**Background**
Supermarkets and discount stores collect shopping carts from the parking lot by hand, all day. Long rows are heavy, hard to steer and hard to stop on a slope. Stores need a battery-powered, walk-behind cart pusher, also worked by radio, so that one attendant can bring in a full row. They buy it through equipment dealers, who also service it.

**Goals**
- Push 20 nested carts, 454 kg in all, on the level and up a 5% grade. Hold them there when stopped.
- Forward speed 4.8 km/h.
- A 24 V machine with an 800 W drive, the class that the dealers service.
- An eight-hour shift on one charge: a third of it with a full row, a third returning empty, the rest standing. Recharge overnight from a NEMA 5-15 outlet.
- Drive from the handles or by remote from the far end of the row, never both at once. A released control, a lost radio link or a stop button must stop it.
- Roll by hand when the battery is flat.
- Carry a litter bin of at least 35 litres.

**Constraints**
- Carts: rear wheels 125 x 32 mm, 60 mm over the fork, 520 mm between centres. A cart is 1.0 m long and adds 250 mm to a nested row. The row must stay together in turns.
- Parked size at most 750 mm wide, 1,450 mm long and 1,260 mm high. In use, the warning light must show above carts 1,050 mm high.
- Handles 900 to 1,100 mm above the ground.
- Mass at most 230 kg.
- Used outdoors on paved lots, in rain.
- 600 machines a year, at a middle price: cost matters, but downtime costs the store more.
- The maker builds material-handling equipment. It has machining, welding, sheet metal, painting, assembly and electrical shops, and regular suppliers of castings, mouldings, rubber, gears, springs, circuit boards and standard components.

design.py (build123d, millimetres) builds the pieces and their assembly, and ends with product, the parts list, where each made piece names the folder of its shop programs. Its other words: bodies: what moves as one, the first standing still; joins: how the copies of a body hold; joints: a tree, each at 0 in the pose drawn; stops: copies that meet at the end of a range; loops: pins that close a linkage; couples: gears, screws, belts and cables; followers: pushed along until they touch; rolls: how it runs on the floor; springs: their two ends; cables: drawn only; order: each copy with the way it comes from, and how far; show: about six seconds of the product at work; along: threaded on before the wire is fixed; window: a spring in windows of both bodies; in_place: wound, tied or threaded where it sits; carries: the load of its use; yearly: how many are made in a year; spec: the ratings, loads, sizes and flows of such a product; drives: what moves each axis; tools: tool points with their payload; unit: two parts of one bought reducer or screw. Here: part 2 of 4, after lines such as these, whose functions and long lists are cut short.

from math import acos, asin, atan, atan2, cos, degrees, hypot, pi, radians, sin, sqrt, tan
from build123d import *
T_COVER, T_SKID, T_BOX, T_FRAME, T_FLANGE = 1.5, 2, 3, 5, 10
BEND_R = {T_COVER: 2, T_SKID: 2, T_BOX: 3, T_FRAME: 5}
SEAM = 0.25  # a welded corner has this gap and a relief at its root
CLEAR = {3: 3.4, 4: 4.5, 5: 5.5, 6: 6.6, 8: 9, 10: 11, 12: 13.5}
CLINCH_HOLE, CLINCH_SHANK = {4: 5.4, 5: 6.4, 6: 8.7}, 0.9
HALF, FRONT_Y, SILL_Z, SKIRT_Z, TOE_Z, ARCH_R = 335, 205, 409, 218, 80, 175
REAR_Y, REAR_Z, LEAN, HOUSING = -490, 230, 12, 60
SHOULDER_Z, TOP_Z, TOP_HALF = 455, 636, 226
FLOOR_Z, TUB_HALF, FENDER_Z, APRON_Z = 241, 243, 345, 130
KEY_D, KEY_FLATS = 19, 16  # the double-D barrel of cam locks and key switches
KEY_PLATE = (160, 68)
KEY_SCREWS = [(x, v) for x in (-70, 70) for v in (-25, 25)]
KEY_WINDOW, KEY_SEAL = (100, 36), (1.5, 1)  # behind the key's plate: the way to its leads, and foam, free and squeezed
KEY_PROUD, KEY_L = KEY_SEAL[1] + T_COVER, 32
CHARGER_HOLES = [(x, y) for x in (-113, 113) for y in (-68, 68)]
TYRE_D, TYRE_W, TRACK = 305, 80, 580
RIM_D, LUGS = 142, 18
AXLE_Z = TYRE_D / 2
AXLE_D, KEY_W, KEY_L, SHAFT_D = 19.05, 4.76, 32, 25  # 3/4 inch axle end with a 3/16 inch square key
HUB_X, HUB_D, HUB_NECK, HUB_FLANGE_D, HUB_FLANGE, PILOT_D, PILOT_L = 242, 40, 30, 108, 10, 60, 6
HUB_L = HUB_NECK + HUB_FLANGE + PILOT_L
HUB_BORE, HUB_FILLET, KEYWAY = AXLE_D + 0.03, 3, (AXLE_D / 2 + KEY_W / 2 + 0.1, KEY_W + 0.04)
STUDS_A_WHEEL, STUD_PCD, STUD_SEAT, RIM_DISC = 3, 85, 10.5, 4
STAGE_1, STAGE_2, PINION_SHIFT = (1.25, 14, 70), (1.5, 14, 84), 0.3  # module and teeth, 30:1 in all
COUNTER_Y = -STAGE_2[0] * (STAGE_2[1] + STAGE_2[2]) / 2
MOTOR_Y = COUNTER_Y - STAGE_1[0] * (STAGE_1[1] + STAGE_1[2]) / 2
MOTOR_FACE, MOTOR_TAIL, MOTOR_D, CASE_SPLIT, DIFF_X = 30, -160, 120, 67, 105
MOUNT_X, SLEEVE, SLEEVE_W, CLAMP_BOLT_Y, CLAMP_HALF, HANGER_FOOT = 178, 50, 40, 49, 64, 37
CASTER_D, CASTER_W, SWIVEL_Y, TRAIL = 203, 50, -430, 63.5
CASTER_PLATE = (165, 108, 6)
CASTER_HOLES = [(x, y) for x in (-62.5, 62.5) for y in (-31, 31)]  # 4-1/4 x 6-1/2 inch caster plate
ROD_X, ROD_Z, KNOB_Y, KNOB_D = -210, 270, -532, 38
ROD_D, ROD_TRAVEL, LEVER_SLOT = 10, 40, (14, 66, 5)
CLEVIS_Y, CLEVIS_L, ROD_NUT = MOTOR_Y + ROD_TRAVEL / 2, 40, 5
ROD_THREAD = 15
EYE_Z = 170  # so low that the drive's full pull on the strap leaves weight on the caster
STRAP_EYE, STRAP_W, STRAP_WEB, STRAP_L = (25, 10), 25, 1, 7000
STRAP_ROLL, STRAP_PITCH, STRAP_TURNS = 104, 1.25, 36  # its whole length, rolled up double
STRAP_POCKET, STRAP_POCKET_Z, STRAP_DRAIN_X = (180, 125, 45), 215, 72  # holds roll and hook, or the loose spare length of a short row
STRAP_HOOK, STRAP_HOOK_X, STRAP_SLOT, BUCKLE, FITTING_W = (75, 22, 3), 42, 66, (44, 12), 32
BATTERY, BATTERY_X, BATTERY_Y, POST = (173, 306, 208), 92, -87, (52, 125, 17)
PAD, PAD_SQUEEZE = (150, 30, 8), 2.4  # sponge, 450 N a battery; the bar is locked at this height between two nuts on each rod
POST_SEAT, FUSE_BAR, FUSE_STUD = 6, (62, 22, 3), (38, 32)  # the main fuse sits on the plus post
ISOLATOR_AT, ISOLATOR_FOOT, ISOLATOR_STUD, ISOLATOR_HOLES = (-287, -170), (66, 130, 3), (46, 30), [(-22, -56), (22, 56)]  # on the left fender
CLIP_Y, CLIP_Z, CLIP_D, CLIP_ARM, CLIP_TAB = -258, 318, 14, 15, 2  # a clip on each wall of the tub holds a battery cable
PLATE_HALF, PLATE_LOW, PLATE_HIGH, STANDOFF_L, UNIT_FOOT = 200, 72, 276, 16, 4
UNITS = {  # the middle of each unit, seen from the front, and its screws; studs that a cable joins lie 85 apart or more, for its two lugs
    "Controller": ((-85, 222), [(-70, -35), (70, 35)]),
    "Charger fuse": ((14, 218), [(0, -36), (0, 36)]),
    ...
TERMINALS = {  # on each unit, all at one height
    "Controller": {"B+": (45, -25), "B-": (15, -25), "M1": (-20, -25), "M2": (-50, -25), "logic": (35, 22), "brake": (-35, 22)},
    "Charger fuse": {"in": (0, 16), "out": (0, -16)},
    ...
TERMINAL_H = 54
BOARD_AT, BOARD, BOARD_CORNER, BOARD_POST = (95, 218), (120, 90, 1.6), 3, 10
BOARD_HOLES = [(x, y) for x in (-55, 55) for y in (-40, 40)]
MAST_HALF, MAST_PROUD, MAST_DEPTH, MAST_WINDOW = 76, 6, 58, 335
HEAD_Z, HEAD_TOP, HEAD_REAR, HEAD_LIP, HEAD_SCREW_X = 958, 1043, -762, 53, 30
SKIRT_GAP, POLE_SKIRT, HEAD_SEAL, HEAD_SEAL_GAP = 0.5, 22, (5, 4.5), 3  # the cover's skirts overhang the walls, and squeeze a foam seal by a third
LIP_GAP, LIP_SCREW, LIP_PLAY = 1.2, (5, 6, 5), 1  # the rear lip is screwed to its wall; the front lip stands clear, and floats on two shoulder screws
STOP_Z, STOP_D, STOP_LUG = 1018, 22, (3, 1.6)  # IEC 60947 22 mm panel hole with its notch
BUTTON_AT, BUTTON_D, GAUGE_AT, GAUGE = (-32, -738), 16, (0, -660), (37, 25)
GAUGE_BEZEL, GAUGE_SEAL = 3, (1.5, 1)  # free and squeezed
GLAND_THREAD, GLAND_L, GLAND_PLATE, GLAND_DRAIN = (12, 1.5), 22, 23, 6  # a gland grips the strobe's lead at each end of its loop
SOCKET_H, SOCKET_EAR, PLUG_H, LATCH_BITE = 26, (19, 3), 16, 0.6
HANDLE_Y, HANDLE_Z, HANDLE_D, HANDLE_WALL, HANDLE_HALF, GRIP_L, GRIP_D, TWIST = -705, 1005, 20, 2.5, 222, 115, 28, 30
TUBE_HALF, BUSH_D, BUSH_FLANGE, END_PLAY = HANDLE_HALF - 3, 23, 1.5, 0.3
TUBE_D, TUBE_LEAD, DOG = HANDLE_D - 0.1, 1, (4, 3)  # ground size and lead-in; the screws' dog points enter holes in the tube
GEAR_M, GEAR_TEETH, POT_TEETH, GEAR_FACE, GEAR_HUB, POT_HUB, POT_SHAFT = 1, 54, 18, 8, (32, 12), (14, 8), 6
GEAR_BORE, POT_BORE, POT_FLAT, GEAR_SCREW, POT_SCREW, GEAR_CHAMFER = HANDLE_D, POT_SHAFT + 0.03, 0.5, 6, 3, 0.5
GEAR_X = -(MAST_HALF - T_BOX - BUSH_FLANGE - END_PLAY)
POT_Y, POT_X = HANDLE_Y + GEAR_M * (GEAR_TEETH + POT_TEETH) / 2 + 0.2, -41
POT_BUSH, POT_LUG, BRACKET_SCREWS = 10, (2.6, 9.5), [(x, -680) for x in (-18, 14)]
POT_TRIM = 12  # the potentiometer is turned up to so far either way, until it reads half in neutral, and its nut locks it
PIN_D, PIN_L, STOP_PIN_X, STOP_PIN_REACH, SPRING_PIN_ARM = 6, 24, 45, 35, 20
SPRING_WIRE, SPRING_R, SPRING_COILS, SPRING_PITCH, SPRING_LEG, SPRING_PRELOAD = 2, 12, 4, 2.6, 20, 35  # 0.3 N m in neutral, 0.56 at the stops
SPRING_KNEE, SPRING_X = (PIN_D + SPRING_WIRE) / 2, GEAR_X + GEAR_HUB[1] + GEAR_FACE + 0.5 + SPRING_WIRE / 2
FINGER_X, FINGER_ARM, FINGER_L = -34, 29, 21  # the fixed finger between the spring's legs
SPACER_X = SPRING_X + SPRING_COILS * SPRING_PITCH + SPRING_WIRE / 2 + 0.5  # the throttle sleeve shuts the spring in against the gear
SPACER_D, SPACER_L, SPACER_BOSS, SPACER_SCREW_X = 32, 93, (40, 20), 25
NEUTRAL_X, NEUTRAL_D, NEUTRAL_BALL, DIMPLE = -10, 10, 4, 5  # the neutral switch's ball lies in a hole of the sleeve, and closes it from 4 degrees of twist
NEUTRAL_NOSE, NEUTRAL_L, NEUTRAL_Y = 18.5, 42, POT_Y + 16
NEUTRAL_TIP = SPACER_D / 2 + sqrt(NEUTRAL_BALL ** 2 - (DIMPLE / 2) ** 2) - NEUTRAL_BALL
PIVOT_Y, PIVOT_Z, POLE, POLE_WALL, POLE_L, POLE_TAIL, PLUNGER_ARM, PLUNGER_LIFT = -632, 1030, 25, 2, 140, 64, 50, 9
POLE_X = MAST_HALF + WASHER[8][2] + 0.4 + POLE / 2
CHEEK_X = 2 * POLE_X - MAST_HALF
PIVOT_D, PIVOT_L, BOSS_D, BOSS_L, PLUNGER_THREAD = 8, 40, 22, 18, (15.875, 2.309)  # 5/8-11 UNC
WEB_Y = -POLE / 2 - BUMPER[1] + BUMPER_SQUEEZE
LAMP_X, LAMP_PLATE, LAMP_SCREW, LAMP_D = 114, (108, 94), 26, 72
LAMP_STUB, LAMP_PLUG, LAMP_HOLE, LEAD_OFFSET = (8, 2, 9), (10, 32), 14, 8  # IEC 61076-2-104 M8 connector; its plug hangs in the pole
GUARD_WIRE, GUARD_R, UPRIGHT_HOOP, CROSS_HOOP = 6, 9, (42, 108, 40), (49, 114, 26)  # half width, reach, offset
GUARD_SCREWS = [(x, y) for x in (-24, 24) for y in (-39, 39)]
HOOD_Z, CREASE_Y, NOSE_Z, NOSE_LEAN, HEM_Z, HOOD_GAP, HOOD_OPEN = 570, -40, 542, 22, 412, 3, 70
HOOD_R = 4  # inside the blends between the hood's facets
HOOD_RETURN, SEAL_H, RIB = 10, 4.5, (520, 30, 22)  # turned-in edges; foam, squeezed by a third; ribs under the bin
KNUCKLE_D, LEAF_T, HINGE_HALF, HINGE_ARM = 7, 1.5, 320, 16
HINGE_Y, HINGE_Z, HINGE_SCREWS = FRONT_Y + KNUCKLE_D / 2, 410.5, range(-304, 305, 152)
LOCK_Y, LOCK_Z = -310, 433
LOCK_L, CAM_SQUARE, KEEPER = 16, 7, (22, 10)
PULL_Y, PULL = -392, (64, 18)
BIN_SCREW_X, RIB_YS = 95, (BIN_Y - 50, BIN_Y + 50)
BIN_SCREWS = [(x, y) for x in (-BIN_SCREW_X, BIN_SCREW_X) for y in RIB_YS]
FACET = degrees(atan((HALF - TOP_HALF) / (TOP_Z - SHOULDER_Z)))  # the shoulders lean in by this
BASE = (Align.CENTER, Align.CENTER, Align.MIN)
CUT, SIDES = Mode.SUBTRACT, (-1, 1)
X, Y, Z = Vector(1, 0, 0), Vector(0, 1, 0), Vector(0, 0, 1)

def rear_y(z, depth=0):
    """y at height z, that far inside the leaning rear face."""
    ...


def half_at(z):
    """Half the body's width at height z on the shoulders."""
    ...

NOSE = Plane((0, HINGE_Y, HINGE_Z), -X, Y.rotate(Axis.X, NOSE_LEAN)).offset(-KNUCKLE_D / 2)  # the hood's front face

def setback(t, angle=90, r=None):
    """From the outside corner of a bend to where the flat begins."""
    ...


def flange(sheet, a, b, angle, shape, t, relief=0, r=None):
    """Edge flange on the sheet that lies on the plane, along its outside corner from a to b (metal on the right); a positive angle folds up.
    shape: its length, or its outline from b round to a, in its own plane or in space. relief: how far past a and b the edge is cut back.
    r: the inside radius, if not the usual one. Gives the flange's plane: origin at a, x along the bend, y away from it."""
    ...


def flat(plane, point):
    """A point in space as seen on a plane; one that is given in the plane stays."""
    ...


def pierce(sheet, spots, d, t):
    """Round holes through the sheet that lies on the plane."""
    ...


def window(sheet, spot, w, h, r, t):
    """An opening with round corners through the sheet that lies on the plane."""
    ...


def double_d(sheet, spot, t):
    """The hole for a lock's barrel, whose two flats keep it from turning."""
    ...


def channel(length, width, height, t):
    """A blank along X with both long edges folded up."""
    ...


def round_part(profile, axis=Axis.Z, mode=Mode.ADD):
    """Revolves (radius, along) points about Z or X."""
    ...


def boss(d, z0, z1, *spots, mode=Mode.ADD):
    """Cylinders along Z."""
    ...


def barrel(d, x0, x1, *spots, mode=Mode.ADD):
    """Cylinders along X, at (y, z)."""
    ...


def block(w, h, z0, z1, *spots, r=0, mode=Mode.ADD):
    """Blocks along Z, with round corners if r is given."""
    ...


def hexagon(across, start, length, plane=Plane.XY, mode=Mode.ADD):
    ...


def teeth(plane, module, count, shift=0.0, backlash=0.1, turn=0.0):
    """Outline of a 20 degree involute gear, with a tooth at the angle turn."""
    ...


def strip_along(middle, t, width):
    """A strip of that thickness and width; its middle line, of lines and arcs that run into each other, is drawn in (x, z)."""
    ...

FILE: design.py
def make_throttle_bracket():
    """Carries the potentiometer, the neutral switch and the finger that stands between the centring spring's legs. Origin: the head's floor, over the axle."""
    t, axis_z, ear, half = T_SKID, HANDLE_Z - HEAD_Z - T_BOX, 12, 8
    pot_x, finger_x, right = POT_X - t, FINGER_X - t, BRACKET_SCREWS[-1][0] + 10
    with BuildPart() as bracket:
        with BuildSketch():
            Polygon((pot_x, POT_Y - ear), (finger_x + 8, POT_Y - ear), (finger_x + 8, HANDLE_Y + half), (finger_x, HANDLE_Y + half), (finger_x, HANDLE_Y - half),
                    (right, HANDLE_Y - half), (right, NEUTRAL_Y), (pot_x + 8, NEUTRAL_Y), (pot_x + 8, POT_Y + ear), (pot_x, POT_Y + ear), align=None)
        extrude(amount=t)
        post = flange(Plane.XY, (pot_x, POT_Y - ear), (pot_x, POT_Y + ear), 90, axis_z + ear, t)
        pierce(post, [(pot_x, POT_Y, axis_z)], POT_BUSH + 0.3, t)
        with BuildSketch(post):
            with BuildLine(mode=Mode.PRIVATE) as swing:
                CenterArc(flat(post, (pot_x, POT_Y, axis_z)), POT_LUG[1], -90 - POT_TRIM, 2 * POT_TRIM)
            SlotArc(swing.wire(), POT_LUG[0] + 0.3)
        extrude(amount=t, mode=CUT)
        upright = flange(Plane.XY, (NEUTRAL_X - ear, NEUTRAL_Y), (NEUTRAL_X + ear, NEUTRAL_Y), 90, axis_z + ear, t, relief=t)
        pierce(upright, [(NEUTRAL_X, NEUTRAL_Y, axis_z)], NEUTRAL_D + 0.3, t)
        stub = flange(Plane.XY, (finger_x, HANDLE_Y - half), (finger_x, HANDLE_Y + half), 90, axis_z - FINGER_ARM, t)
        flange(stub, (half - PIN_D / 2, axis_z - FINGER_ARM), (half + PIN_D / 2, axis_z - FINGER_ARM), -90, FINGER_L, t, relief=half)
        pierce(Plane.XY, BRACKET_SCREWS, CLINCH_HOLE[4], t)
    return bracket.part


def make_throttle_stop():
    """The sleeve's stop pin swings between its two horns. Origin: the tube's axis."""
    floor, reach, half = HEAD_Z + T_BOX - HANDLE_Z, STOP_PIN_REACH + 2, 36
    tip, root = (Vector(PIN_D / 2, -r).rotate(Axis.Z, TWIST) for r in (24, reach + 1))
    horn = [(half, floor), (half - 6, tip.Y), (tip.X, tip.Y), (root.X, root.Y), (root.X, -reach)]
    with BuildPart() as stop:
        with BuildSketch() as outline:
            Polygon(*horn, *[(-x, y) for x, y in horn[::-1]], align=None)
            fillet([v for v in outline.vertices() if v.Y > floor + 1], 2)
        extrude(amount=T_FRAME / 2, both=True)
    return stop.part


def make_throttle_tube():
    """The two holes clock gear and sleeve; with their screws out, it slides out of the head."""
    with BuildPart() as tube:
        with BuildSketch(Plane.YZ):
            Circle(TUBE_D / 2)
            Circle(HANDLE_D / 2 - HANDLE_WALL, mode=CUT)
        extrude(amount=TUBE_HALF, both=True)
        chamfer(tube.edges().filter_by(GeomType.CIRCLE).group_by(SortBy.RADIUS)[-1], TUBE_LEAD)
        boss(DOG[0] + 0.1, 0, HANDLE_D, (GEAR_X + GEAR_HUB[1] / 2, 0), (SPACER_SCREW_X, 0), mode=CUT)
    return tube.part


def throttle_sleeve_holes():
    """(place along the sleeve, outward, diameter, outside diameter there) for its screw, the stop pin and the neutral switch's ball."""
    return [(SPACER_SCREW_X - SPACER_X, Y, GEAR_SCREW, SPACER_D), (STOP_PIN_X - SPACER_X, -Y, PIN_D, SPACER_BOSS[0]), (NEUTRAL_X - SPACER_X, X, DIMPLE, SPACER_D)]


def make_throttle_sleeve():
    """Keeps the centring spring in its place, works the neutral switch and carries the stop pin. Along Z from the spring."""
    boss_d, boss_l = SPACER_BOSS
    with BuildPart() as spacer:
        boss(SPACER_D, 0, SPACER_L)
        boss(boss_d, SPACER_L - boss_l, SPACER_L)
        chamfer(spacer.edges().sort_by(Axis.Z)[0], GEAR_CHAMFER)
        Hole(GEAR_BORE / 2, SPACER_L)
        chamfer(spacer.edges().filter_by(GeomType.CIRCLE).group_by(SortBy.RADIUS)[0], GEAR_CHAMFER)
        for z, way, d, _ in throttle_sleeve_holes():
            with BuildSketch(Plane((0, 0, z), Z, way)):
                Circle(d / 2)
            extrude(amount=boss_d, mode=CUT)
    return spacer.part


def make_centring_spring():
    """Torsion spring along Z. Its crossed legs squeeze the gear's pin and the bracket's finger in line, and a twist either way winds it tighter."""
    length, knee = SPRING_COILS * SPRING_PITCH, SPRING_R + SPRING_KNEE
    with BuildPart() as spring:
        with BuildLine() as wire:
            Helix(SPRING_PITCH, length, SPRING_R)
            for s, z in ((1, 0), (-1, length)):
                leg = Line((knee + SPRING_LEG, -s * SPRING_KNEE, z), (knee, -s * SPRING_KNEE, z))
                TangentArc(leg @ 1, (SPRING_R, 0, z), tangent=leg % 1)
        with BuildSketch(Plane((knee + SPRING_LEG, -SPRING_KNEE, 0), z_dir=X)):
            Circle(SPRING_WIRE / 2)
        sweep(path=wire.line, is_frenet=False)
    return spring.part


def spur_gear(count, hub, bore, screw, pin_arm=None, turn=0):
    """Hub from z = 0, then the teeth, one of them at the angle turn; a set screw along +y, and a pin's hole opposite."""
    hub_d, hub_l = hub
    with BuildPart() as gear:
        Cylinder(hub_d / 2, hub_l, align=BASE)
        chamfer(gear.edges().sort_by(Axis.Z)[0], GEAR_CHAMFER)
        extrude(teeth(Plane.XY.offset(hub_l), GEAR_M, count, turn=turn), GEAR_FACE, Z)
        Hole(bore / 2, hub_l + GEAR_FACE)
        chamfer(gear.edges().filter_by(GeomType.CIRCLE).filter_by(lambda edge: abs(edge.radius - bore / 2) < 0.01), GEAR_CHAMFER)
        with BuildSketch(Plane((0, 0, hub_l / 2), X, Y)):
            Circle(screw / 2)
        extrude(amount=hub_d, mode=CUT)
        if pin_arm:
            boss(PIN_D, hub_l, hub_l + GEAR_FACE, (0, -pin_arm), mode=CUT)
    return gear.part


def make_throttle_gear():
    return spur_gear(GEAR_TEETH, GEAR_HUB, GEAR_BORE, GEAR_SCREW, SPRING_PIN_ARM)


def make_pot_pinion():
    """A gap faces the throttle gear when the set screw is upright, so that neutral is the middle of the potentiometer's travel."""
    return spur_gear(POT_TEETH, POT_HUB, POT_BORE, POT_SCREW, turn=180 / POT_TEETH)


# ---------------------------------------------------------------- strobe pole

def make_pole_bracket():
    """A bumper on its web stops the pole's tail when upright. Origin: on the pivot, at the head's side."""
    t, cheek_x, web_y = T_FRAME, CHEEK_X - MAST_HALF + T_FRAME, WEB_Y - T_FRAME
    low, high, web = -POLE_TAIL - 2, -POLE / 2 - 1.5, Plane((0, web_y, 0), -X, Y)
    with BuildPart() as bracket:
        with BuildSketch(web):
            Polygon((0, low), (0, high), (-cheek_x, high), (-cheek_x, low), align=None)
        extrude(amount=t)
        outline = [(web_y + setback(t) + 1, high), (web_y + setback(t) + 1, -9), (-11, -5), (-11, 7), (-6, 12), (12, 12), (18, 6), (18, low)]
        cheek = flange(web, (-cheek_x, low), (-cheek_x, high), 90, [(cheek_x, y, z) for y, z in outline], t)
        pierce(cheek, [(cheek_x, 0, 0), (cheek_x, 0, -PLUNGER_ARM)], PIVOT_D + 0.4, t)
    return bracket.part


def make_pole_rest():
    """Carries the folded pole clear of the throttle tube. Origin: on the head's side, under the pole."""
    with BuildPart() as rest:
        with BuildSketch() as outline:
            Polygon((0, 0), (0, -22), (POLE + 2, -8), (POLE + 2, 0), align=None)
            fillet(outline.vertices().group_by(Axis.X)[-1], 3)
        extrude(amount=T_FRAME)
    return rest.part


def make_plunger_boss():
    with BuildPart() as nut:
        Cylinder(BOSS_D / 2, BOSS_L, align=BASE)
        chamfer(nut.edges().group_by(Axis.Z)[-1], 0.5)
        Hole(PLUNGER_THREAD[0] / 2, BOSS_L)
    return nut.part


def make_pole():
    """Square tube along z. Origin: the pivot."""
    with BuildPart() as pole:
        with BuildSketch(Plane.XY.offset(-POLE_TAIL)):
            RectangleRounded(POLE, POLE, 2 * POLE_WALL)
            RectangleRounded(POLE - 2 * POLE_WALL, POLE - 2 * POLE_WALL, POLE_WALL, mode=CUT)
        extrude(amount=POLE_TAIL + POLE_L)
        barrel(PIVOT_D + 0.2, -POLE, POLE, mode=CUT)
        barrel(PIVOT_D + 0.4, 0, POLE, (0, -PLUNGER_ARM), mode=CUT)
    return pole.part


def make_lamp_plate():
    with BuildPart() as plate:
        with BuildSketch():
            RectangleRounded(*LAMP_PLATE, 6)
        extrude(amount=T_FRAME)
        pierce(Plane.XY, [(0, -LAMP_SCREW), (0, LAMP_SCREW), *GUARD_SCREWS], CLEAR[4] + 0.5, T_FRAME)
        pierce(Plane.XY, [(POLE_X - LAMP_X, 0)], LAMP_HOLE, T_FRAME)
    return plate.part


def make_guard_foot():
    """The hoops are welded on it, so that the guard comes off over the lamp."""
    with BuildPart() as foot:
        with BuildSketch():
            RectangleRounded(*LAMP_PLATE, 6)
        extrude(amount=T_BOX)
        pierce(Plane.XY, [(0, 0)], LAMP_D + 4, T_BOX)
        pierce(Plane.XY, GUARD_SCREWS, 4, T_BOX)
    return foot.part


def guard_hoop(half, reach):
    with BuildPart() as hoop:
        with BuildLine(Plane.XZ):
            FilletPolyline((-half, 0), (-half, reach), (half, reach), (half, 0), radius=GUARD_R)
        with BuildSketch():
            with Locations((-half, 0)):
                Circle(GUARD_WIRE / 2)
        sweep()
    return hoop.part


def make_upright_hoop():
    return guard_hoop(*UPRIGHT_HOOP[:2])


def make_cross_hoop():
    return guard_hoop(*CROSS_HOOP[:2])


# ---------------------------------------------------------------- hood

def make_hood():
    """One blank: top with its rear lip, shoulders, turned-in skirts, front slope and nose, welded along its four front seams. Origin: the top, over the axle."""
    t, sheet, down = T_COVER, Plane.XY.offset(-T_COVER), Vector(0, 0, HOOD_Z)
    nose_y = lambda z, inset=0: NOSE.origin.Y - (z - NOSE.origin.Z) * tan(radians(NOSE_LEAN)) - inset
    tail_y = lambda z: rear_y(z, HOUSING + HOOD_GAP)
    side_at = lambda s, y, z, inset=0: Vector(s * (min(half_at(z), HALF) - inset), y, z) - down
    half, fall = half_at(HOOD_Z), degrees(atan((HOOD_Z - NOSE_Z) / (nose_y(NOSE_Z) - CREASE_Y)))
    edge, lap, fold = half - setback(t, 90 - FACET, HOOD_R), t + SEAM, 90 - NOSE_LEAN - fall
    # Both panels of a seam are cut to one line just inside the sheet, so that their inner edges meet; it ends in a relief at each bend.
    seam_at = lambda s, z: Vector(s * min(half_at(z) - lap / cos(radians(FACET)), HALF - lap), nose_y(z, lap / cos(radians(NOSE_LEAN))), z) - down
    toward = lambda a, b, reach: a + (b - a).normalized() * reach
    brow = {s: seam_at(s, NOSE_Z - lap * cos(radians(fall + fold / 2)) / cos(radians(fold / 2))) for s in SIDES}
    knee = {s: seam_at(s, SHOULDER_Z - lap * tan(radians(FACET / 2))) for s in SIDES}
    root = {s: toward(Vector(seam_at(s, HOOD_Z - lap).X, CREASE_Y, -lap), brow[s], t) for s in SIDES}
    with BuildPart() as hood:
        with BuildSketch(sheet):
            Polygon((-half, tail_y(HOOD_Z)), (half, tail_y(HOOD_Z)), (half, CREASE_Y), (-half, CREASE_Y), align=None)
        extrude(amount=t)
        for s in (1, -1):
            knee_z, above_knee = SHOULDER_Z + 2, toward(knee[s], brow[s], t)
            outline = [side_at(s, tail_y(knee_z), knee_z), side_at(s, tail_y(knee_z), SHOULDER_Z), side_at(s, above_knee.Y, SHOULDER_Z), above_knee, brow[s], root[s]]
            shoulder = flange(sheet, *[(s * half, CREASE_Y - 2 * t), (s * half, tail_y(HOOD_Z))][::s], FACET - 90, outline[::s], t, relief=2 * t, r=HOOD_R)
            outline = [side_at(s, tail_y(HEM_Z), HEM_Z), seam_at(s, HEM_Z), toward(knee[s], seam_at(s, HEM_Z), t)]
            skirt = flange(shoulder, *[flat(shoulder, side_at(s, y, SHOULDER_Z)) for y in (above_knee.Y, tail_y(knee_z))][::s], -FACET, outline[::s], t, r=HOOD_R)
            hem = [flat(skirt, side_at(s, y, HEM_Z)) for y in (nose_y(HEM_Z + setback(t), lap + 1), tail_y(HEM_Z) + 1)]
            flange(skirt, *hem[::s], -90, HOOD_RETURN, t, relief=5)
            window(skirt, side_at(s, PULL_Y, LOCK_Z), *PULL, 4, t)
        double_d(skirt, side_at(-1, LOCK_Y, LOCK_Z), t)
        flange(sheet, (edge - 5, tail_y(HOOD_Z)), (5 - edge, tail_y(HOOD_Z)), -90 - LEAN, HOOD_RETURN, t, relief=2)
        behind_brow = {s: toward(brow[s], root[s], 2 * t) for s in SIDES}
        corner = {s: Vector(behind_brow[s].X, nose_y(NOSE_Z), NOSE_Z) - down for s in SIDES}
        outline = [p for s in (1, -1) for p in (root[s], behind_brow[s], corner[s])[::s]]
        front = flange(sheet, (-edge, CREASE_Y), (edge, CREASE_Y), -fall, outline, t, r=HOOD_R)
        outline = [p for s in (1, -1) for p in (toward(brow[s], knee[s], 2 * t), knee[s], side_at(s, nose_y(HEM_Z), HEM_Z, lap))[::s]]
        nose = flange(front, flat(front, corner[-1]), flat(front, corner[1]), -fold, outline, t, r=HOOD_R)
        pierce(nose, [NOSE.from_local_coords((x, HINGE_ARM)) - down for x in HINGE_SCREWS], CLINCH_HOLE[5], t)
        pierce(sheet, BIN_SCREWS, CLEAR[6] + 1, t)
    return hood.part


def make_hood_rib():
    """Stiffens the hood's top and holds the bin's nuts."""
    with BuildPart() as rib:
        channel(*RIB, T_SKID)
        pierce(Plane.XY, [(-BIN_SCREW_X, 0), (BIN_SCREW_X, 0)], CLINCH_HOLE[6], T_SKID)
    return rib.part


def make_lock_cam():
    """Its ramp draws the hood down; the keeper then lies plumb under the lock, so that a pull can't turn it."""
    seat, web, throat = SILL_Z - KEEPER[1] - LOCK_Z - 0.1, 11, T_FRAME / 2 + 3.5
    with BuildPart() as cam:
        with BuildSketch() as outline:
            Polygon((-web, web), (-throat - web, -web), (-throat - web, seat - web), (14, seat - web), (14, seat - 2), (4, seat), (-throat, seat), (-throat, -20), (web, -6), (web, web), align=None)
            fillet(outline.vertices(), 2.5)
            Rectangle(CAM_SQUARE + 0.25, CAM_SQUARE + 0.25, mode=CUT)
        extrude(amount=T_SKID)
    return cam.part


# ---------------------------------------------------------------- hub and board

def hub_profile():
    """(radius, z) of the outside, from the inner face to the outer."""
    face, neck, rim, pilot = HUB_NECK + HUB_FLANGE, HUB_D / 2, HUB_FLANGE_D / 2, PILOT_D / 2
    return [(neck - 1, 0), (neck, 1), (neck, HUB_NECK), (rim - 1, HUB_NECK), (rim, HUB_NECK + 1), (rim, face - 1), (rim - 1, face), (pilot, face), (pilot, HUB_L - 1), (pilot - 1, HUB_L)]


def make_hub():
    bore = HUB_BORE / 2
    with BuildPart() as hub:
        with BuildSketch(Plane.XZ) as section:
            Polygon((bore, 0.5), (bore + 0.5, 0), *hub_profile(), (bore + 0.5, HUB_L), (bore, HUB_L - 0.5), align=None)
            fillet([v for v in section.vertices() if (v.X, v.Y) == (HUB_D / 2, HUB_NECK)], HUB_FILLET)
        revolve(axis=Axis.Z)
        with BuildSketch():
            Rectangle(*KEYWAY, align=(Align.MIN, Align.CENTER))
        extrude(amount=HUB_L, mode=CUT)
        with PolarLocations(STUD_PCD / 2, STUDS_A_WHEEL):
            Hole(STUD_SEAT / 2, HUB_L)
    return hub.part


def make_speed_board():
    with BuildPart() as board:
        with BuildSketch():
            RectangleRounded(*BOARD[:2], BOARD_CORNER)
            with Locations(*BOARD_HOLES):
                Circle(1.6, mode=CUT)
        extrude(amount=BOARD[2])
    return board.part


# ---------------------------------------------------------------- bought: fasteners

def button_screw(d, length):
    head, high, key = {3: (5.7, 1.65, 2), 4: (7.6, 2.2, 2.5), 5: (9.5, 2.75, 3), 6: (10.5, 3.3, 4)}[d]
    with BuildPart() as screw:
        with BuildSketch(Plane.XZ):
            with BuildLine():
                Polyline((0.24 * head, high), (0, high), (0, -length), (0.4 * d, -length), (d / 2, 0.1 * d - length), (d / 2, 0), (head / 2, 0), (head / 2, 0.15 * high))
                RadiusArc((head / 2, 0.15 * high), (0.24 * head, high), -0.55 * head)
            make_face()
        revolve(axis=Axis.Z)
        hexagon(key, 0.4 * high, high, mode=CUT)
    return screw.part


ACROSS_FLATS = {4: 7, 6: 10, 8: 13, 10: 16, 12: 18, 16: 24}


def hexagon_bolt(d, length):
    with BuildPart() as bolt:
        hexagon(ACROSS_FLATS[d], 0, {10: 6.4, 12: 7.5}[d])
        round_part([(0, 0), (0, -length), (d / 2 - 0.6, -length), (d / 2, 0.6 - length), (d / 2, 0)])
    return bolt.part


def plain_nut(d, across, height):
    with BuildPart() as nut:
        hexagon(across, 0, height)
        boss(d, 0, height, mode=CUT)
    return nut.part


def lock_nut(d):
    steel, height = {4: (3.2, 5), 6: (5.2, 7), 8: (6.8, 9.2), 10: (8.4, 11.4), 12: (10.8, 14.4), 16: (14.8, 19.6)}[d]
    with BuildPart() as nut:
        hexagon(ACROSS_FLATS[d], 0, steel)
        round_part([(0, steel), (0.47 * ACROSS_FLATS[d], steel), (0.4 * ACROSS_FLATS[d], height), (0, height)])
        boss(d, 0, height, mode=CUT)
    return nut.part


def sleeve(bore, outside, length):
    with BuildPart() as ring:
        boss(outside, 0, length)
        boss(bore, 0, length, mode=CUT)
    return ring.part


def clinch_nut(d):
    outside, height = {4: (7.9, 2), 5: (8.7, 2), 6: (11, 4)}[d]
    with BuildPart() as nut:
        round_part([(d / 2, -CLINCH_SHANK), (CLINCH_HOLE[d] / 2, -CLINCH_SHANK), (CLINCH_HOLE[d] / 2, 0), (outside / 2, 0), (outside / 2, height), (d / 2, height)])
    return nut.part


def stepped(*steps):
    """A solid round part from (diameter, z0, z1) steps."""
    with BuildPart() as part:
        for d, z0, z1 in steps:
            boss(d, z0, z1)
    return part.part


def set_screw(d, length):
    with BuildPart() as screw:
        round_part([(0, 0), (d / 2, 0), (d / 2, 0.12 * d - length), (0.38 * d, -length), (0, -length)])
        hexagon(d / 2, -0.4 * length, length, mode=CUT)
    return screw.part


def dog_screw(d, length):
    """ISO 4028. Origin: the middle of its top face."""
    with BuildPart() as screw:
        boss(d, DOG[1] - length, 0)
        boss(DOG[0], -length, 0)
        hexagon(d / 2, -0.35 * length, length, mode=CUT)
    return screw.part


def shoulder_screw(length):
    """ISO 7379, 8 mm shoulder, M6. Origin: under the head."""
    with BuildPart() as screw:
        for d, z0, z1 in ((13, 0, 5.5), (PIVOT_D - 0.04, -length, 0), (6, -length - 11, -length)):
            boss(d, z0, z1)
        hexagon(4, 2, 4, mode=CUT)
    return screw.part


def make_lip_screw():
    """Its shoulder seats on the clinch nut. Origin: under the head."""
    d, length, threaded = LIP_SCREW
    with BuildPart() as screw:
        for diameter, z0, z1 in ((9, 0, 3), (d, -length, 0), (4, -length - threaded, -length)):
            boss(diameter, z0, z1)
        hexagon(2.5, 1, 2, mode=CUT)
    return screw.part


def make_gland():
    """Origin: the face that bears on the plate."""
    with BuildPart() as gland:
        hexagon(15, 0, 3.5)
        r = GLAND_THREAD[0] / 2
        round_part([(0, -8), (r, -8), (r, 5.5), (8.4, 5.5), (8.4, 16), (r, GLAND_L), (0, GLAND_L)])
        boss(6, -8, GLAND_L, mode=CUT)
    return gland.part


def eye_bolt(d, length, eye, wire):
    with BuildPart() as bolt:
        boss(d, -length, 0)
        boss(2.2 * d, 0, 0.8 * wire)
        with Locations(Location((0, 0, eye / 2 + wire + 1), (90, 0, 0))):
            Torus((eye + wire) / 2, wire / 2)
    return bolt.part


def shaft_collar(bore, outside, width, screw):
    with BuildPart() as collar:
        boss(outside, 0, width)
        boss(bore + 0.04, 0, width, mode=CUT)
        chamfer(collar.edges().filter_by(GeomType.CIRCLE), 0.5)
        with Locations(Plane((0, 0, width / 2), X, Y)):
            Cylinder(screw / 2, outside, align=BASE, mode=CUT)
    return collar.part


def grommet(hole, t, *leads, slit=True):
    """leads: (x, y, diameter). A slit to each lets it go round leads that have their plugs on. Origin: on the sheet's near face; the sheet lies above it."""
    with BuildPart() as ring:
        round_part([(0, -2.5), (hole / 2 - 0.5, -2.5), (hole / 2 + 1, 0), (hole / 2, 0), (hole / 2, t), (hole / 2 + 2.5, t), (hole / 2 + 2.5, t + 2), (0, t + 2)])
        for x, y, d in leads:
            boss(d + 0.2, -2.5, t + 2, (x, y), mode=CUT)
            if slit:
                with Locations(Location((x, y, -2.5), degrees(atan2(y, x)))):
                    Box(hole, 0.2, t + 4.5, align=(Align.MIN, Align.CENTER, Align.MIN), mode=CUT)
    return ring.part

def make_cable_clip():
    """Rubber-lined, round a cable along Y. Origin: its screw, on the wall."""
    with BuildPart() as clip:
        block(CLIP_ARM + 7, 13, 0, CLIP_TAB, ((CLIP_ARM - 7) / 2, 0))
        with Locations(Location((CLIP_ARM, 0, CLIP_D / 2), (90, 0, 0))):
            Cylinder(CLIP_D / 2 - 0.1, 13)
            Cylinder(4.1, 13, mode=CUT)
        boss(CLEAR[5], 0, CLIP_TAB, mode=CUT)
    return clip.part


def make_e_clip():
    with BuildPart() as clip:
        boss(16, 0, 1)
        boss(8, 0, 1, mode=CUT)
        block(10, 6.5, 0, 1, (5, 0), mode=CUT)
    return clip.part


# ---------------------------------------------------------------- bought: transaxle, along X

CASE_LUGS = [(79 * cos(radians(a)), 79 * sin(radians(a))) for a in (-65, 0, 65)] + [(MOTOR_Y + 60 * cos(radians(a)), 60 * sin(radians(a))) for a in (-100, 100, 180)]
CASE_IN, CASE_OUT, BEARING_X, SEAL_X, TUBE_END, AXLE_END = 51, 92, 216, 229, 238, 313
CARRIER_BEARINGS, COUNTER_BEARINGS, MOTOR_BEARINGS = (37, 132), (43, CASE_OUT), (MOTOR_TAIL + 3, MOTOR_FACE - 11.5)


def pear(big, small, x0, x1, mode=Mode.ADD):
    """The gear case's outline, round the axle and the motor shaft."""
    lean = asin((big - small) / -MOTOR_Y)
    with BuildSketch(Plane.YZ.offset(x0)) as outline:
        with BuildLine():
            front, rear = ([(y - r * sin(lean), s * r * cos(lean)) for s in (1, -1)] for y, r in ((0, big), (MOTOR_Y, small)))
            ThreePointArc(front[0], (big, 0), front[1])
            ThreePointArc(rear[0], (MOTOR_Y - small, 0), rear[1])
            Line(front[0], rear[0])
            Line(front[1], rear[1])
        make_face()
    extrude(outline.sketch, x1 - x0, X, mode=mode)


def axle_tube(side, start):
    barrel(40, start, side * TUBE_END)
    barrel(58, side * (MOUNT_X + SLEEVE_W / 2 + 7), side * TUBE_END)
    with Locations((side * MOUNT_X, 0, 0)):
        Box(SLEEVE_W + 4, 42, 42)
    barrel(30, 0 if side > 0 else CASE_IN, side * TUBE_END, mode=CUT)
    barrel(47, side * BEARING_X, side * TUBE_END, mode=CUT)


def make_gear_case():
    with BuildPart() as case:
        pear(74, 55, CASE_IN - 6, CASE_SPLIT)
        barrel(16, CASE_SPLIT - 10, CASE_SPLIT, *CASE_LUGS)
        barrel(MOTOR_D - 4, MOTOR_FACE, CASE_IN - 6, (MOTOR_Y, 0))
        barrel(76, 28, CASE_IN)
        barrel(40, 38, CASE_IN, (COUNTER_Y, 0))
        axle_tube(-1, 28)
        pear(68, 49, CASE_IN, CASE_SPLIT, CUT)
        barrel(62, CARRIER_BEARINGS[0], CASE_IN, mode=CUT)
        barrel(42, CARRIER_BEARINGS[0] - 2, CASE_IN, mode=CUT)
        barrel(28, COUNTER_BEARINGS[0], CASE_IN, (COUNTER_Y, 0), mode=CUT)
        barrel(18, COUNTER_BEARINGS[0] - 2, CASE_IN, (COUNTER_Y, 0), mode=CUT)
        barrel(26, MOTOR_FACE, CASE_IN, (MOTOR_Y, 0), mode=CUT)
    return case.part


def make_gear_case_lid():
    right = CARRIER_BEARINGS[1]
    with BuildPart() as lid:
        pear(74, 55, CASE_SPLIT, CASE_OUT + 6)
        barrel(16, CASE_SPLIT, CASE_SPLIT + 10, *CASE_LUGS)
        barrel(9, CASE_SPLIT + 10, CASE_SPLIT + 16, *CASE_LUGS)
        barrel(94, CASE_OUT, right + 6)
        barrel(76, right, right + 20)
        barrel(40, CASE_OUT, CASE_OUT + 14, (COUNTER_Y, 0))
        axle_tube(1, right + 20)
        pear(68, 49, CASE_SPLIT, CASE_OUT, CUT)
        barrel(84, CASE_OUT, right, mode=CUT)
        barrel(62, right, right + 14, mode=CUT)
        barrel(42, right, right + 16, mode=CUT)
        barrel(28, CASE_OUT, CASE_OUT + 8, (COUNTER_Y, 0), mode=CUT)
        barrel(18, CASE_OUT, CASE_OUT + 10, (COUNTER_Y, 0), mode=CUT)
    return lid.part


def ball_bearing(bore, outside, width):
    """Sealed, from x = 0."""
    ring, dip = (outside - bore) / 7, 0.6
    a, b, c, d = bore / 2, bore / 2 + ring, outside / 2 - ring, outside / 2
    with BuildPart() as bearing:
        round_part([(a, 0), (b, 0), (b, dip), (c, dip), (c, 0), (d, 0), (d, width), (c, width), (c, width - dip), (b, width - dip), (b, width), (a, width)], Axis.X)
    return bearing.part


def make_oil_seal():
    with BuildPart() as seal:
        round_part([(SHAFT_D / 2, 1.5), (14, 1.5), (15.5, 5), (21, 5), (21, 0), (23.5, 0), (23.5, 7), (14, 7), (SHAFT_D / 2, 3)], Axis.X)
    return seal.part


def make_axle_sleeve():
    with BuildPart() as rubber:
        with BuildSketch(Plane.YZ):
            RectangleRounded(SLEEVE, SLEEVE, BEND_R[T_FRAME] + 0.5)
            Rectangle(42, 42, mode=CUT)
        extrude(amount=SLEEVE_W / 2, both=True)
    return rubber.part


def half_shaft(side):
    """With its side gear in the differential, and the wheel's keyseat and thread."""
    along = lambda d: DIFF_X + side * d
    seat_end = side * (HUB_X + HUB_L - 1)
    with BuildPart() as shaft:
        round_part([(0, along(8)), (SHAFT_D / 2, along(8)), (SHAFT_D / 2, along(11)), (15, along(11)), (26, along(19)), (SHAFT_D / 2, along(19)), (SHAFT_D / 2, side * HUB_X),
                    (AXLE_D / 2, side * HUB_X), (AXLE_D / 2, seat_end), (8, seat_end), (8, side * AXLE_END), (0, side * AXLE_END)], Axis.X)
        with BuildSketch(Plane.XY.offset(AXLE_D / 2 - KEY_W / 2)):
            with Locations((side * (HUB_X + HUB_L / 2), 0)):
                SlotOverall(KEY_L + KEY_W, KEY_W)
        extrude(amount=KEY_W, mode=CUT)
    return shaft.part


def make_differential():
    """Ring gear, cage and cross pin."""
    module, _, count = STAGE_2
    with BuildPart() as cage:
        extrude(teeth(Plane.YZ.offset(CASE_SPLIT + 2), module, count, -PINION_SHIFT, turn=180 / count), 20, X)
        for d, x0, x1 in ((35, CARRIER_BEARINGS[0], CARRIER_BEARINGS[1] + 14), (42, CASE_IN, CARRIER_BEARINGS[1]), (76, DIFF_X - 20, DIFF_X + 25)):
            barrel(d, x0, x1)
        barrel(SHAFT_D + 0.1, 0, TUBE_END, mode=CUT)
        barrel(66, DIFF_X - 19.1, DIFF_X + 19.1, mode=CUT)
        with Locations((DIFF_X, 0, 0)):
            Cylinder(14, 80, rotation=(90, 0, 0), mode=CUT)
            Cylinder(6, 72)
    return cage.part


def make_spider_gear():
    with BuildPart() as gear:
        round_part([(6, 15.2), (10.6, 15.2), (18.5, 26), (11, 30), (6, 30)])
    return gear.part


def make_countershaft():
    with BuildPart() as shaft:
        barrel(12, COUNTER_BEARINGS[0], COUNTER_BEARINGS[1] + 8)
        barrel(16, CASE_IN, CASE_OUT)
        extrude(teeth(Plane.YZ.offset(CASE_IN + 2), STAGE_1[0], STAGE_1[2], -PINION_SHIFT, turn=180 / STAGE_1[2]), 12, X)
        extrude(teeth(Plane.YZ.offset(CASE_SPLIT), STAGE_2[0], STAGE_2[1], PINION_SHIFT), 24, X)
    return shaft.part


def make_motor_stator():
    """Can, end shields, two ferrite magnets, brush holders and terminal box."""
    tail, face = MOTOR_TAIL + 14, MOTOR_FACE - 13.5
    with BuildPart() as stator:
        barrel(MOTOR_D, MOTOR_TAIL, MOTOR_FACE)
        with Locations((-4, -48, 34)):
            Box(44, 34, 30)
        with Locations((-128, 0, 0)):
            Cylinder(11, MOTOR_D + 12)
        barrel(110, tail, -102, mode=CUT)
        barrel(110, 8, face, mode=CUT)
        barrel(86, -102, 8, mode=CUT)
        with Locations((-47, 0, 0)):
            Box(110, 104, 30, mode=CUT)
        with Locations((-128, 0, 38.5), (-128, 0, -38.5)):
            Box(16, 10, 36.6)
        barrel(35, MOTOR_BEARINGS[0], tail, mode=CUT)
        barrel(35, MOTOR_BEARINGS[1], MOTOR_FACE, mode=CUT)
        barrel(22, MOTOR_TAIL, MOTOR_FACE, mode=CUT)
    return stator.part


def make_motor_rotor():
    """Shaft, armature, windings, commutator and pinion."""
    with BuildPart() as rotor:
        for d, x0, x1 in ((15, MOTOR_TAIL - 12, CASE_IN + 1), (20, MOTOR_BEARINGS[0] + 11, MOTOR_BEARINGS[1]), (40, -138, -118), (70, -116, 15), (84, -102, 8)):
            barrel(d, x0, x1)
        extrude(teeth(Plane.YZ.offset(CASE_IN + 1), STAGE_1[0], STAGE_1[1], PINION_SHIFT), 14, X)
    return rotor.part


def make_brake_body():
    """Back plate, sprung armature, coil, the release lever's boss and its switch."""
    pillars = [(41 * cos(radians(a)), 41 * sin(radians(a))) for a in (30, 150, 270)]
    with BuildPart() as brake:
        barrel(92, MOTOR_TAIL, MOTOR_TAIL - 4)
        barrel(7, MOTOR_TAIL, MOTOR_TAIL - 15, *pillars)
        barrel(92, MOTOR_TAIL - 9.2, MOTOR_TAIL - 14)
        barrel(92, MOTOR_TAIL - 14.4, ROD_X + 6)
        for d, x0, x1 in ((30, ROD_X + 6, ROD_X + 2.1), (24, ROD_X + 6, ROD_X - 5), (30, ROD_X - 2.1, ROD_X - 5)):
            barrel(d, x0, x1)
        barrel(26, MOTOR_TAIL, MOTOR_TAIL - 24, mode=CUT)
        with Locations((ROD_X + 17, -42, 28)):
            Box(20, 16, 28)
    return brake.part


def make_brake_disc():
    with BuildPart() as disc:
        barrel(72, MOTOR_TAIL - 4.1, MOTOR_TAIL - 9.1)
        barrel(15, MOTOR_TAIL, MOTOR_TAIL - 10, mode=CUT)
    return disc.part


def make_brake_lever():
    reach = ROD_Z - AXLE_Z
    with BuildPart() as lever:
        with BuildSketch(Plane.YZ):
            Circle(22)
            with Locations((0, (reach + 4) / 2)):
                SlotCenterToCenter(reach + 4, 2 * ROD_D, rotation=90)
            Circle(12.05, mode=CUT)
            with Locations((0, reach + 1)):
                SlotCenterToCenter(4, ROD_D + 0.2, rotation=90, mode=CUT)
        extrude(amount=2, both=True)
    return lever.part


def make_clevis():
    """DIN 71752 G10 x 20. Origin: the pin; the thread points to -y."""
    with BuildPart() as fork:
        with Locations((0, -6.5, 0)):
            Box(20, 37, 20)
        with Locations(Plane((0, -CLEVIS_L, 0), X, Y)):
            Cylinder(9, 15, align=BASE)
            Cylinder(ROD_D / 2, 20, align=BASE, mode=CUT)
        Box(10, 40, 24, mode=CUT)
        barrel(ROD_D + 0.05, -10, 10, mode=CUT)
    return fork.part


def make_ball_knob():
    with BuildPart() as knob:
        Sphere(KNOB_D / 2)
        boss(KNOB_D, ROD_THREAD, KNOB_D, mode=CUT)
        boss(ROD_D, -2, ROD_THREAD, mode=CUT)
    return knob.part


# ---------------------------------------------------------------- bought: wheels, caster and strap

def make_tyre():
    """Foam-filled, with chevron lugs. Axis: Z."""
    half, r = TYRE_W / 2, TYRE_D / 2
    with BuildPart() as tyre:
        with BuildSketch(Plane.XZ) as section:
            Polygon((RIM_D / 2, 8 - half), (RIM_D / 2 + 9, 8 - half), (RIM_D / 2 + 30, -half), (r, -half), (r, half), (RIM_D / 2 + 30, half), (RIM_D / 2 + 9, half - 8), (RIM_D / 2, half - 8), align=None)
            fillet(section.vertices().group_by(Axis.X)[-1], 12)
        revolve(axis=Axis.Z)
        for s in (1, -1):
            with BuildSketch(*[Plane.YZ.rotated((0, 0, (k + (s + 1) / 4) * 360 / LUGS)).offset(r - 11) for k in range(LUGS)]):
                Polygon((-20, s * 2), (-5, s * 2), (22, s * half), (4, s * half), align=None)
            extrude(amount=12, mode=CUT)
    return tyre.part


def make_rim():
    """Origin: the face that bears on the hub."""
    mid, half, r = TRACK / 2 - HUB_X - HUB_NECK - HUB_FLANGE, TYRE_W / 2 - 8, RIM_D / 2
    with BuildPart() as rim:
        round_part([(PILOT_D / 2 + 0.1, 0), (r - 3, 0), (r - 3, mid - half - 3), (r + 8, mid - half - 3), (r + 8, mid - half), (r, mid - half), (r, mid + half), (r + 8, mid + half),
                    (r + 8, mid + half + 3), (r - 3, mid + half + 3), (r - 3, RIM_DISC), (PILOT_D / 2 + 0.1, RIM_DISC)])
        with PolarLocations(STUD_PCD / 2, STUDS_A_WHEEL):
            Hole(CLEAR[10] / 2, RIM_DISC)
    return rim.part


def make_axle_key():
    with BuildPart() as key:
        Box(KEY_W - 0.04, KEY_W, KEY_L, align=(Align.MIN, Align.CENTER, Align.CENTER))
    return key.part


def grease_nipple(point, way):
    seat = Plane(point, z_dir=way)
    hexagon(7, -1, 5, seat)
    with Locations(seat):
        Cylinder(2, 10, align=BASE)
    with Locations(seat.offset(10)):
        Sphere(3.2)


def make_caster_plate():
    """Top plate, ball race and kingpin. Origin: the top."""
    w, h, t = CASTER_PLATE
    with BuildPart() as plate:
        block(w, h, -t, 0, r=10)
        for d, z0, z1 in ((88, -15, -t), (19, -33, -t), (32, -33, -26.1)):
            boss(d, z0, z1)
        boss(CLEAR[12], -t, 0, *CASTER_HOLES, mode=CUT)
    return plate.part


def make_caster_fork():
    """Origin: on the swivel, at the top of the plate."""
    drop, inner, leg = CASTER_D / 2 - FLOOR_Z, CASTER_W / 2 + 6, 6.35
    with BuildPart() as fork:
        boss(92, -26, -15.1)
        for x in (inner, -inner - leg):
            with BuildSketch(Plane.YZ.offset(x)):
                Polygon((26, -22), (-30, -22), (-TRAIL - 19.5, drop + 9), (-TRAIL + 17, drop - 13), align=None)
                with Locations((-TRAIL, drop)):
                    Circle(21.5)
            extrude(amount=leg)
        barrel(19, -inner - leg, inner + leg, (-TRAIL, drop))
        hexagon(19, -inner - leg - 8, 8, Plane((0, -TRAIL, drop), Y, X))
        hexagon(19, inner + leg, 11, Plane((0, -TRAIL, drop), Y, X))
        boss(19.1, -26, 0, mode=CUT)
        outward = (-Y).rotate(Axis.Z, -30)
        grease_nipple(outward * 46 - Z * 21, outward)
    return fork.part


def make_caster_wheel():
    r, half, hub = CASTER_D / 2, CASTER_W / 2, CASTER_W / 2 + 5.8
    side = [(9.55, hub), (24, hub), (26, 7), (70, 7), (74, half), (r, half)]
    with BuildPart() as wheel:
        with BuildSketch() as section:
            Polygon(*[(x, y) for y, x in side], *[(-x, y) for y, x in side[::-1]], align=None)
            fillet(section.vertices().group_by(Axis.Y)[-1], 14)
        revolve(axis=Axis.X)
        grease_nipple((-7, 0, -32), -X)
    return wheel.part


def strap_tail():
    """Corners of the strap's fast end as (x, z), from the roll over the pocket's left wall and down to the eye."""
    w, h, _ = STRAP_POCKET
    inside, outside, rim = T_SKID + 3 - w / 2, -3 - w / 2, STRAP_POCKET_Z + h + 4
    level = STRAP_POCKET_Z + T_SKID + STRAP_ROLL / 2 - STRAP_PITCH + STRAP_WEB / 2
    return [(inside, level), (inside, rim), (outside, rim), (outside, STRAP_POCKET_Z - 6), (-STRAP_EYE[1] / 2 - STRAP_WEB / 4, EYE_Z + sum(STRAP_EYE) / 2)]


def make_cart_strap():
    """Webbing, sewn round the eye and rolled up double in its pocket. Origin: on the floor, under the eye."""
    bar, pitch, wrap, tail = STRAP_EYE[1] / 2, STRAP_PITCH, 80, strap_tail()
    r, roll = STRAP_ROLL / 2 - pitch, Vector(tail[0]) + X * STRAP_ROLL / 2
    slot, end = STRAP_POCKET_Z + T_SKID + STRAP_SLOT, STRAP_HOOK_X + 5
    with BuildLine(mode=Mode.PRIVATE) as middle:
        FilletPolyline(*tail, radius=3.5)
        for k in range(STRAP_TURNS + 1):
            CenterArc(roll - X * pitch, r - k * pitch, 180, 180)
        CenterArc(roll + X * (r - (STRAP_TURNS + 0.5) * pitch), pitch / 2, 0, 180)  # the fold
        for k in range(STRAP_TURNS):
            CenterArc(roll, r - k * pitch, 180, -180 if k else -90)
        FilletPolyline(roll + Y * r, (STRAP_HOOK_X - 35, roll.Y + r), (STRAP_HOOK_X - 10, slot), (end, slot), radius=10)
    with BuildPart() as strap:
        strip_along(middle.wire(), STRAP_WEB, STRAP_W)
        with Locations((end, 0, slot)):  # sewn back on itself behind the hook's slot
            Cylinder(3, STRAP_W, rotation=(90, 0, 0))
        with BuildSketch(Plane((0, 0, EYE_Z), X, (-Y).rotate(Axis.X, -wrap / 2))):
            with Locations((0, sum(STRAP_EYE) / 2)):
                Circle(bar + STRAP_WEB)
                Circle(bar, mode=CUT)
        revolve(axis=Axis((0, 0, EYE_Z), X), revolution_arc=wrap)
    return strap.part


def make_strap_hook():
    """Flat hook. Origin: level with its bottom, under its back."""
    length, gape, t = STRAP_HOOK
    with BuildLine(mode=Mode.PRIVATE) as middle:
        FilletPolyline((0, length), (0, t / 2), (gape, t / 2), (gape, length / 2), radius=gape / 2 - 1)
    with BuildPart() as hook:
        strip_along(middle.wire(), t, FITTING_W)
        block(2 * t, STRAP_W + 1, STRAP_SLOT - STRAP_WEB / 2, STRAP_SLOT + 2 * STRAP_WEB, mode=CUT)
    return hook.part


def make_strap_buckle():
    """Frame and cam lever, round the webbing, which runs along X."""
    length, height = BUCKLE
    with BuildPart() as buckle:
        block(length, FITTING_W, -height * 2 / 3, height / 3, r=4)
        block(length * 2 / 3, STRAP_W, -height, 0, (-length / 4, 0), r=4)
        block(2 * length, STRAP_W + 1, -STRAP_WEB / 2, STRAP_WEB / 2, mode=CUT)
    return buckle.part


# ---------------------------------------------------------------- bought: electrics

def make_battery():
    w, length, high = BATTERY
    with BuildPart() as battery:
        block(w, length, 0, 20, r=8)
        chamfer(battery.edges().group_by(Axis.Z)[0], 2)
        block(w - 4, length - 4, 20, high - 22, r=8)
        block(w, length, high - 22, high, r=8)
        boss(26, high, high + POST_SEAT, (POST[0], POST[1]), (POST[0], -POST[1]))
        boss(8, high, high + POST[2], (POST[0], POST[1]), (POST[0], -POST[1]))
        block(22, 90, high, high + 4, (-30, -75), (-30, 75), r=5)
    return battery.part


def make_battery_pad():
    with BuildPart() as pad:
        block(*PAD[:2], -PAD[2], 0)
    return pad.part


def make_main_fuse():
    """A bar that is bolted to the battery's post, with the fuse cube on an insulated stud. Origin: the post's seat."""
    length, width, t = FUSE_BAR
    with BuildPart() as fuse:
        block(length, width, 0, t, ((length - width) / 2, 0), r=4)
        block(width, width, t, t + 16, (FUSE_STUD[0], 0), r=4)
        boss(8, t, FUSE_STUD[1], (FUSE_STUD[0], 0))
        boss(8.4, 0, t, mode=CUT)
    return fuse.part


def make_battery_isolator():
    """Origin: under its foot."""
    (w, length, t), (reach, top) = ISOLATOR_FOOT, ISOLATOR_STUD
    with BuildPart() as switch:
        block(w, length, 0, t, r=6)
        block(w - 4, w - 4, t, 42, r=8)
        block(24, 2 * reach + 24, t, top - 14, r=6)
        boss(8, t, top, (0, -reach), (0, reach))
        boss(46, 42, 48)
        block(12, 46, 48, 62, r=4)
        boss(CLEAR[5] + 0.5, 0, t, *ISOLATOR_HOLES, mode=CUT)
    return switch.part


def make_head_socket(poles):
    """With a screw ear, a key rib and a catch for the plug's latch. Origin: the middle of its foot."""
    (reach, t), length = SOCKET_EAR, 1.5 * poles + 8
    with BuildPart() as socket:
        block(16, length, 0, SOCKET_H, r=2)
        block(12, reach + 6, 0, t, (0, -(reach + 6) / 2), r=3)
        block(12.2, length - 3.8, SOCKET_H - 10, SOCKET_H, mode=CUT)
        block(1.8, 2, SOCKET_H - 10, SOCKET_H, (3, length / 2 - 2))
        boss(CLEAR[4], 0, t, (0, -reach), mode=CUT)
        with BuildSketch(Plane.XZ):
            Polygon((-8, SOCKET_H - 4), (-8.2 - LATCH_BITE, SOCKET_H - 8), (-8, SOCKET_H - 8), align=None)
        extrude(amount=3, both=True)
    return socket.part


def make_head_plug(poles):
    """A thumb on the latch's free end lifts its hook. Origin: its socket's."""
    length, arm, hook = 1.5 * poles + 4, -8.4 - LATCH_BITE, SOCKET_H - 11
    with BuildPart() as shell:
        block(12, length, SOCKET_H - 10, SOCKET_H)
        block(2, 2.2, SOCKET_H - 10, SOCKET_H, (3, length / 2), mode=CUT)
        block(15, length + 3, SOCKET_H, SOCKET_H + PLUG_H, r=2)
        block(1.2, 6, hook, SOCKET_H + PLUG_H - 2, (arm - 0.6, 0))
        block(-2 * arm - 7.5, 6, SOCKET_H + 3, SOCKET_H + 4.2, (-3.75, 0))
        with BuildSketch(Plane.XZ):
            Polygon((arm, hook), (-8.2, hook + 2.9), (arm, hook + 2.9), align=None)
        extrude(amount=3, both=True)
    return shell.part


def make_head_seal():
    """One length of strip, laid round the inside of the cover. Origin: the cover's underside, over the axle."""
    (width, thick), rear = HEAD_SEAL, HEAD_REAR + T_COVER + 0.5
    front = rear_y(HEAD_TOP - T_COVER - HEAD_SEAL_GAP, MAST_DEPTH) - 0.7
    with BuildPart() as frame:
        block(2 * MAST_HALF - 1, front - rear, -thick, 0, (0, (front + rear) / 2), r=1)
        block(2 * (MAST_HALF - width) - 1, front - rear - 2 * width, -thick, 0, (0, (front + rear) / 2), mode=CUT)
    return frame.part


def make_neutral_switch():
    """Threaded body, along Z from its nose."""
    with BuildPart() as body:
        boss(NEUTRAL_D, 0, NEUTRAL_L)
        boss(6.06, 0, 16, mode=CUT)
        boss(7.6, 6, 8 + 2, mode=CUT)
    return body.part


def make_neutral_plunger():
    """Origin: the tip of its ball."""
    collar = NEUTRAL_NOSE - NEUTRAL_TIP + 6.3
    with BuildPart() as plunger:
        with Locations((0, 0, NEUTRAL_BALL)):
            Sphere(NEUTRAL_BALL)
        boss(6, 0, NEUTRAL_BALL, mode=Mode.INTERSECT)
        boss(6, NEUTRAL_BALL, collar + 6)
        boss(7.5, collar, collar + 2)
    return plunger.part


def make_charger():
    """Die-cast case with four rows of slanted fins. Origin: the middle of its back."""
    rows, case = ((62, 40), (16, 22), (-24, 18), (-66, 40)), 64
    with BuildPart() as charger:
        block(244, 176, 0, UNIT_FOOT, r=8)
        block(204, 176, 0, case, r=12)
        block(44, 66, case, case + 14, (-78, 48), r=12)
        block(40, 34, case, case + 18, (-80, -12), (-76, -62), r=4)
        block(150, 10, case, case + 16, (22, 34.5), r=2)
        block(150, 9, case, case + 16, (22, -39.5), r=2)
        block(150, 16, case, case + 18, (22, -5), r=2)
        with BuildSketch(Plane.XY.offset(case)) as fins:
            for v, height in rows:
                for k in range(11):
                    x, lean = -50 + 13.5 * k + height / 2, height / 2
                    if x + lean < 101:
                        Polygon((x - lean, v + height / 2), (x - lean + 4.5, v + height / 2), (x + lean, v - height / 2), (x + lean - 4.5, v - height / 2), align=None)
        extrude(amount=22)
        barrel(16, -108, -100, (38, 38), (-5, 38))
        boss(CLEAR[6] + 0.4, 0, UNIT_FOOT, *CHARGER_HOLES, mode=CUT)
    return charger.part


def make_mains_plug():
    """NEMA 5-15, lying along Y."""
    with BuildPart() as plug:
        block(26, 34, 0, 22, r=4)
        with Locations(Plane((0, 17, 11), X, Y)):
            Cone(9, 6, 22, align=BASE)
        with Locations(Plane((0, 0, 11), X, Y)):
            Cylinder(4, 40, align=BASE, mode=CUT)
        block(1.5, 16, 4, 10.3, (-6.35, -25), (6.35, -25))
        with Locations(Plane((0, -17, 17), X, -Y)):
            Cylinder(2.4, 19, align=BASE)
    return plug.part


def panel_unit(name, foot, case, studs):
    """A unit on the electronics plate: foot, case and terminals."""
    with BuildPart() as unit:
        block(*foot, 0, UNIT_FOOT, r=4)
        block(*case[:2], 0, case[2], r=3)
        for terminal, spot in TERMINALS[name].items():
            if terminal in studs:
                boss(13, case[2], case[2] + 4, spot)
                boss(6, case[2], TERMINAL_H, spot)
            else:
                block(11, 8, case[2], TERMINAL_H, spot)
        boss(CLEAR[4] + 0.3, 0, UNIT_FOOT, *UNITS[name][1], mode=CUT)
    return unit.part


def make_fuse_block():
    with BuildPart() as unit:
        add(panel_unit("Fuse block", (36, 76), (36, 52, 30), ["feed"]))
        block(4, 19, 30, 42, *[(x, 1) for name, (x, _) in TERMINALS["Fuse block"].items() if name != "feed"], r=1)
    return unit.part


def panel_fitting(head, d, depth, face=()):
    """A round fitting that a nut holds in a panel: head is (diameter, height), face the (radius, z) points in front of it."""
    with BuildPart() as fitting:
        round_part([(0, -depth), (d / 2 - 1, -depth), (d / 2 - 1, -14), (d / 2, -14), (d / 2, 0), (head[0] / 2, 0), (head[0] / 2, head[1] - 1), (head[0] / 2 - 1, head[1]), *face, (0, (face or [head])[-1][1])])
    return fitting.part


def make_stop_button():
    with BuildPart() as button:
        add(panel_fitting((30, 9), STOP_D, 38, [(9, 9), (9, 16)]))
        block(STOP_LUG[0], 2 * STOP_LUG[1], -T_COVER, 0, (0, STOP_D / 2))
        boss(42, 16, 29)
        fillet(button.edges().group_by(Axis.Z)[-1], 7)
    return button.part


def barrel_flats(length):
    block(KEY_D, KEY_D, -length, 0, *[(s * (KEY_FLATS + KEY_D) / 2, 0) for s in SIDES], mode=CUT)


def make_key_switch():
    with BuildPart() as switch:
        add(panel_fitting((23, 4), KEY_D, KEY_L, [(7, 4), (7, 5)]))
        barrel_flats(KEY_L)
        block(2, 9, 1, 5, mode=CUT)
    return switch.part


def make_key_seal():
    """Origin: the rear face."""
    with BuildPart() as frame:
        block(*KEY_PLATE, 0, KEY_SEAL[0], r=3)
        block(*KEY_WINDOW, 0, KEY_SEAL[0], r=6, mode=CUT)
        boss(CLEAR[4], 0, KEY_SEAL[0], *KEY_SCREWS, mode=CUT)
    return frame.part


def snap_in(cut_out, bezel, depth, r, grip=T_COVER):
    """A bezel on z = 0 and a solid body that snaps behind that thickness with two barbs."""
    w, h = cut_out
    block(w + 2 * bezel, h + 2 * bezel, 0, 2, r=r + 2)
    block(w - 0.5, h - 0.5, -depth, 0, r=r)
    for s in (1, -1):
        with BuildSketch(Plane.YZ) as barb:
            Polygon((s * (h / 2 - 0.5), -grip - 0.2), (s * (h / 2 + 0.6), -grip - 0.2), (s * (h / 2 - 0.5), -grip - 5), align=None)
        extrude(barb.sketch, w / 5, both=True)


def make_charge_gauge():
    with BuildPart() as gauge:
        snap_in(GAUGE, GAUGE_BEZEL, 20, 1, T_COVER + GAUGE_SEAL[1] - 0.2)
        block(GAUGE[0] - 3, GAUGE[1] - 3, -18, -1, mode=CUT)
        block(2, 9, 1.5, 2, *[(3 * k - 13.5, 0) for k in range(10)], mode=CUT)
    return gauge.part


def make_gauge_seal():
    """Origin: the cover's top."""
    with BuildPart() as frame:
        block(GAUGE[0] + 2 * GAUGE_BEZEL, GAUGE[1] + 2 * GAUGE_BEZEL, 0, GAUGE_SEAL[0], r=3)
        block(GAUGE[0] - 0.5, GAUGE[1] - 0.5, 0, GAUGE_SEAL[0], r=1, mode=CUT)
    return frame.part


def make_hood_pull():
    with BuildPart() as pull:
        snap_in(PULL, 4, 14, 4)
        block(PULL[0] - 3, PULL[1] - 3, -12.5, 2, r=3, mode=CUT)
    return pull.part
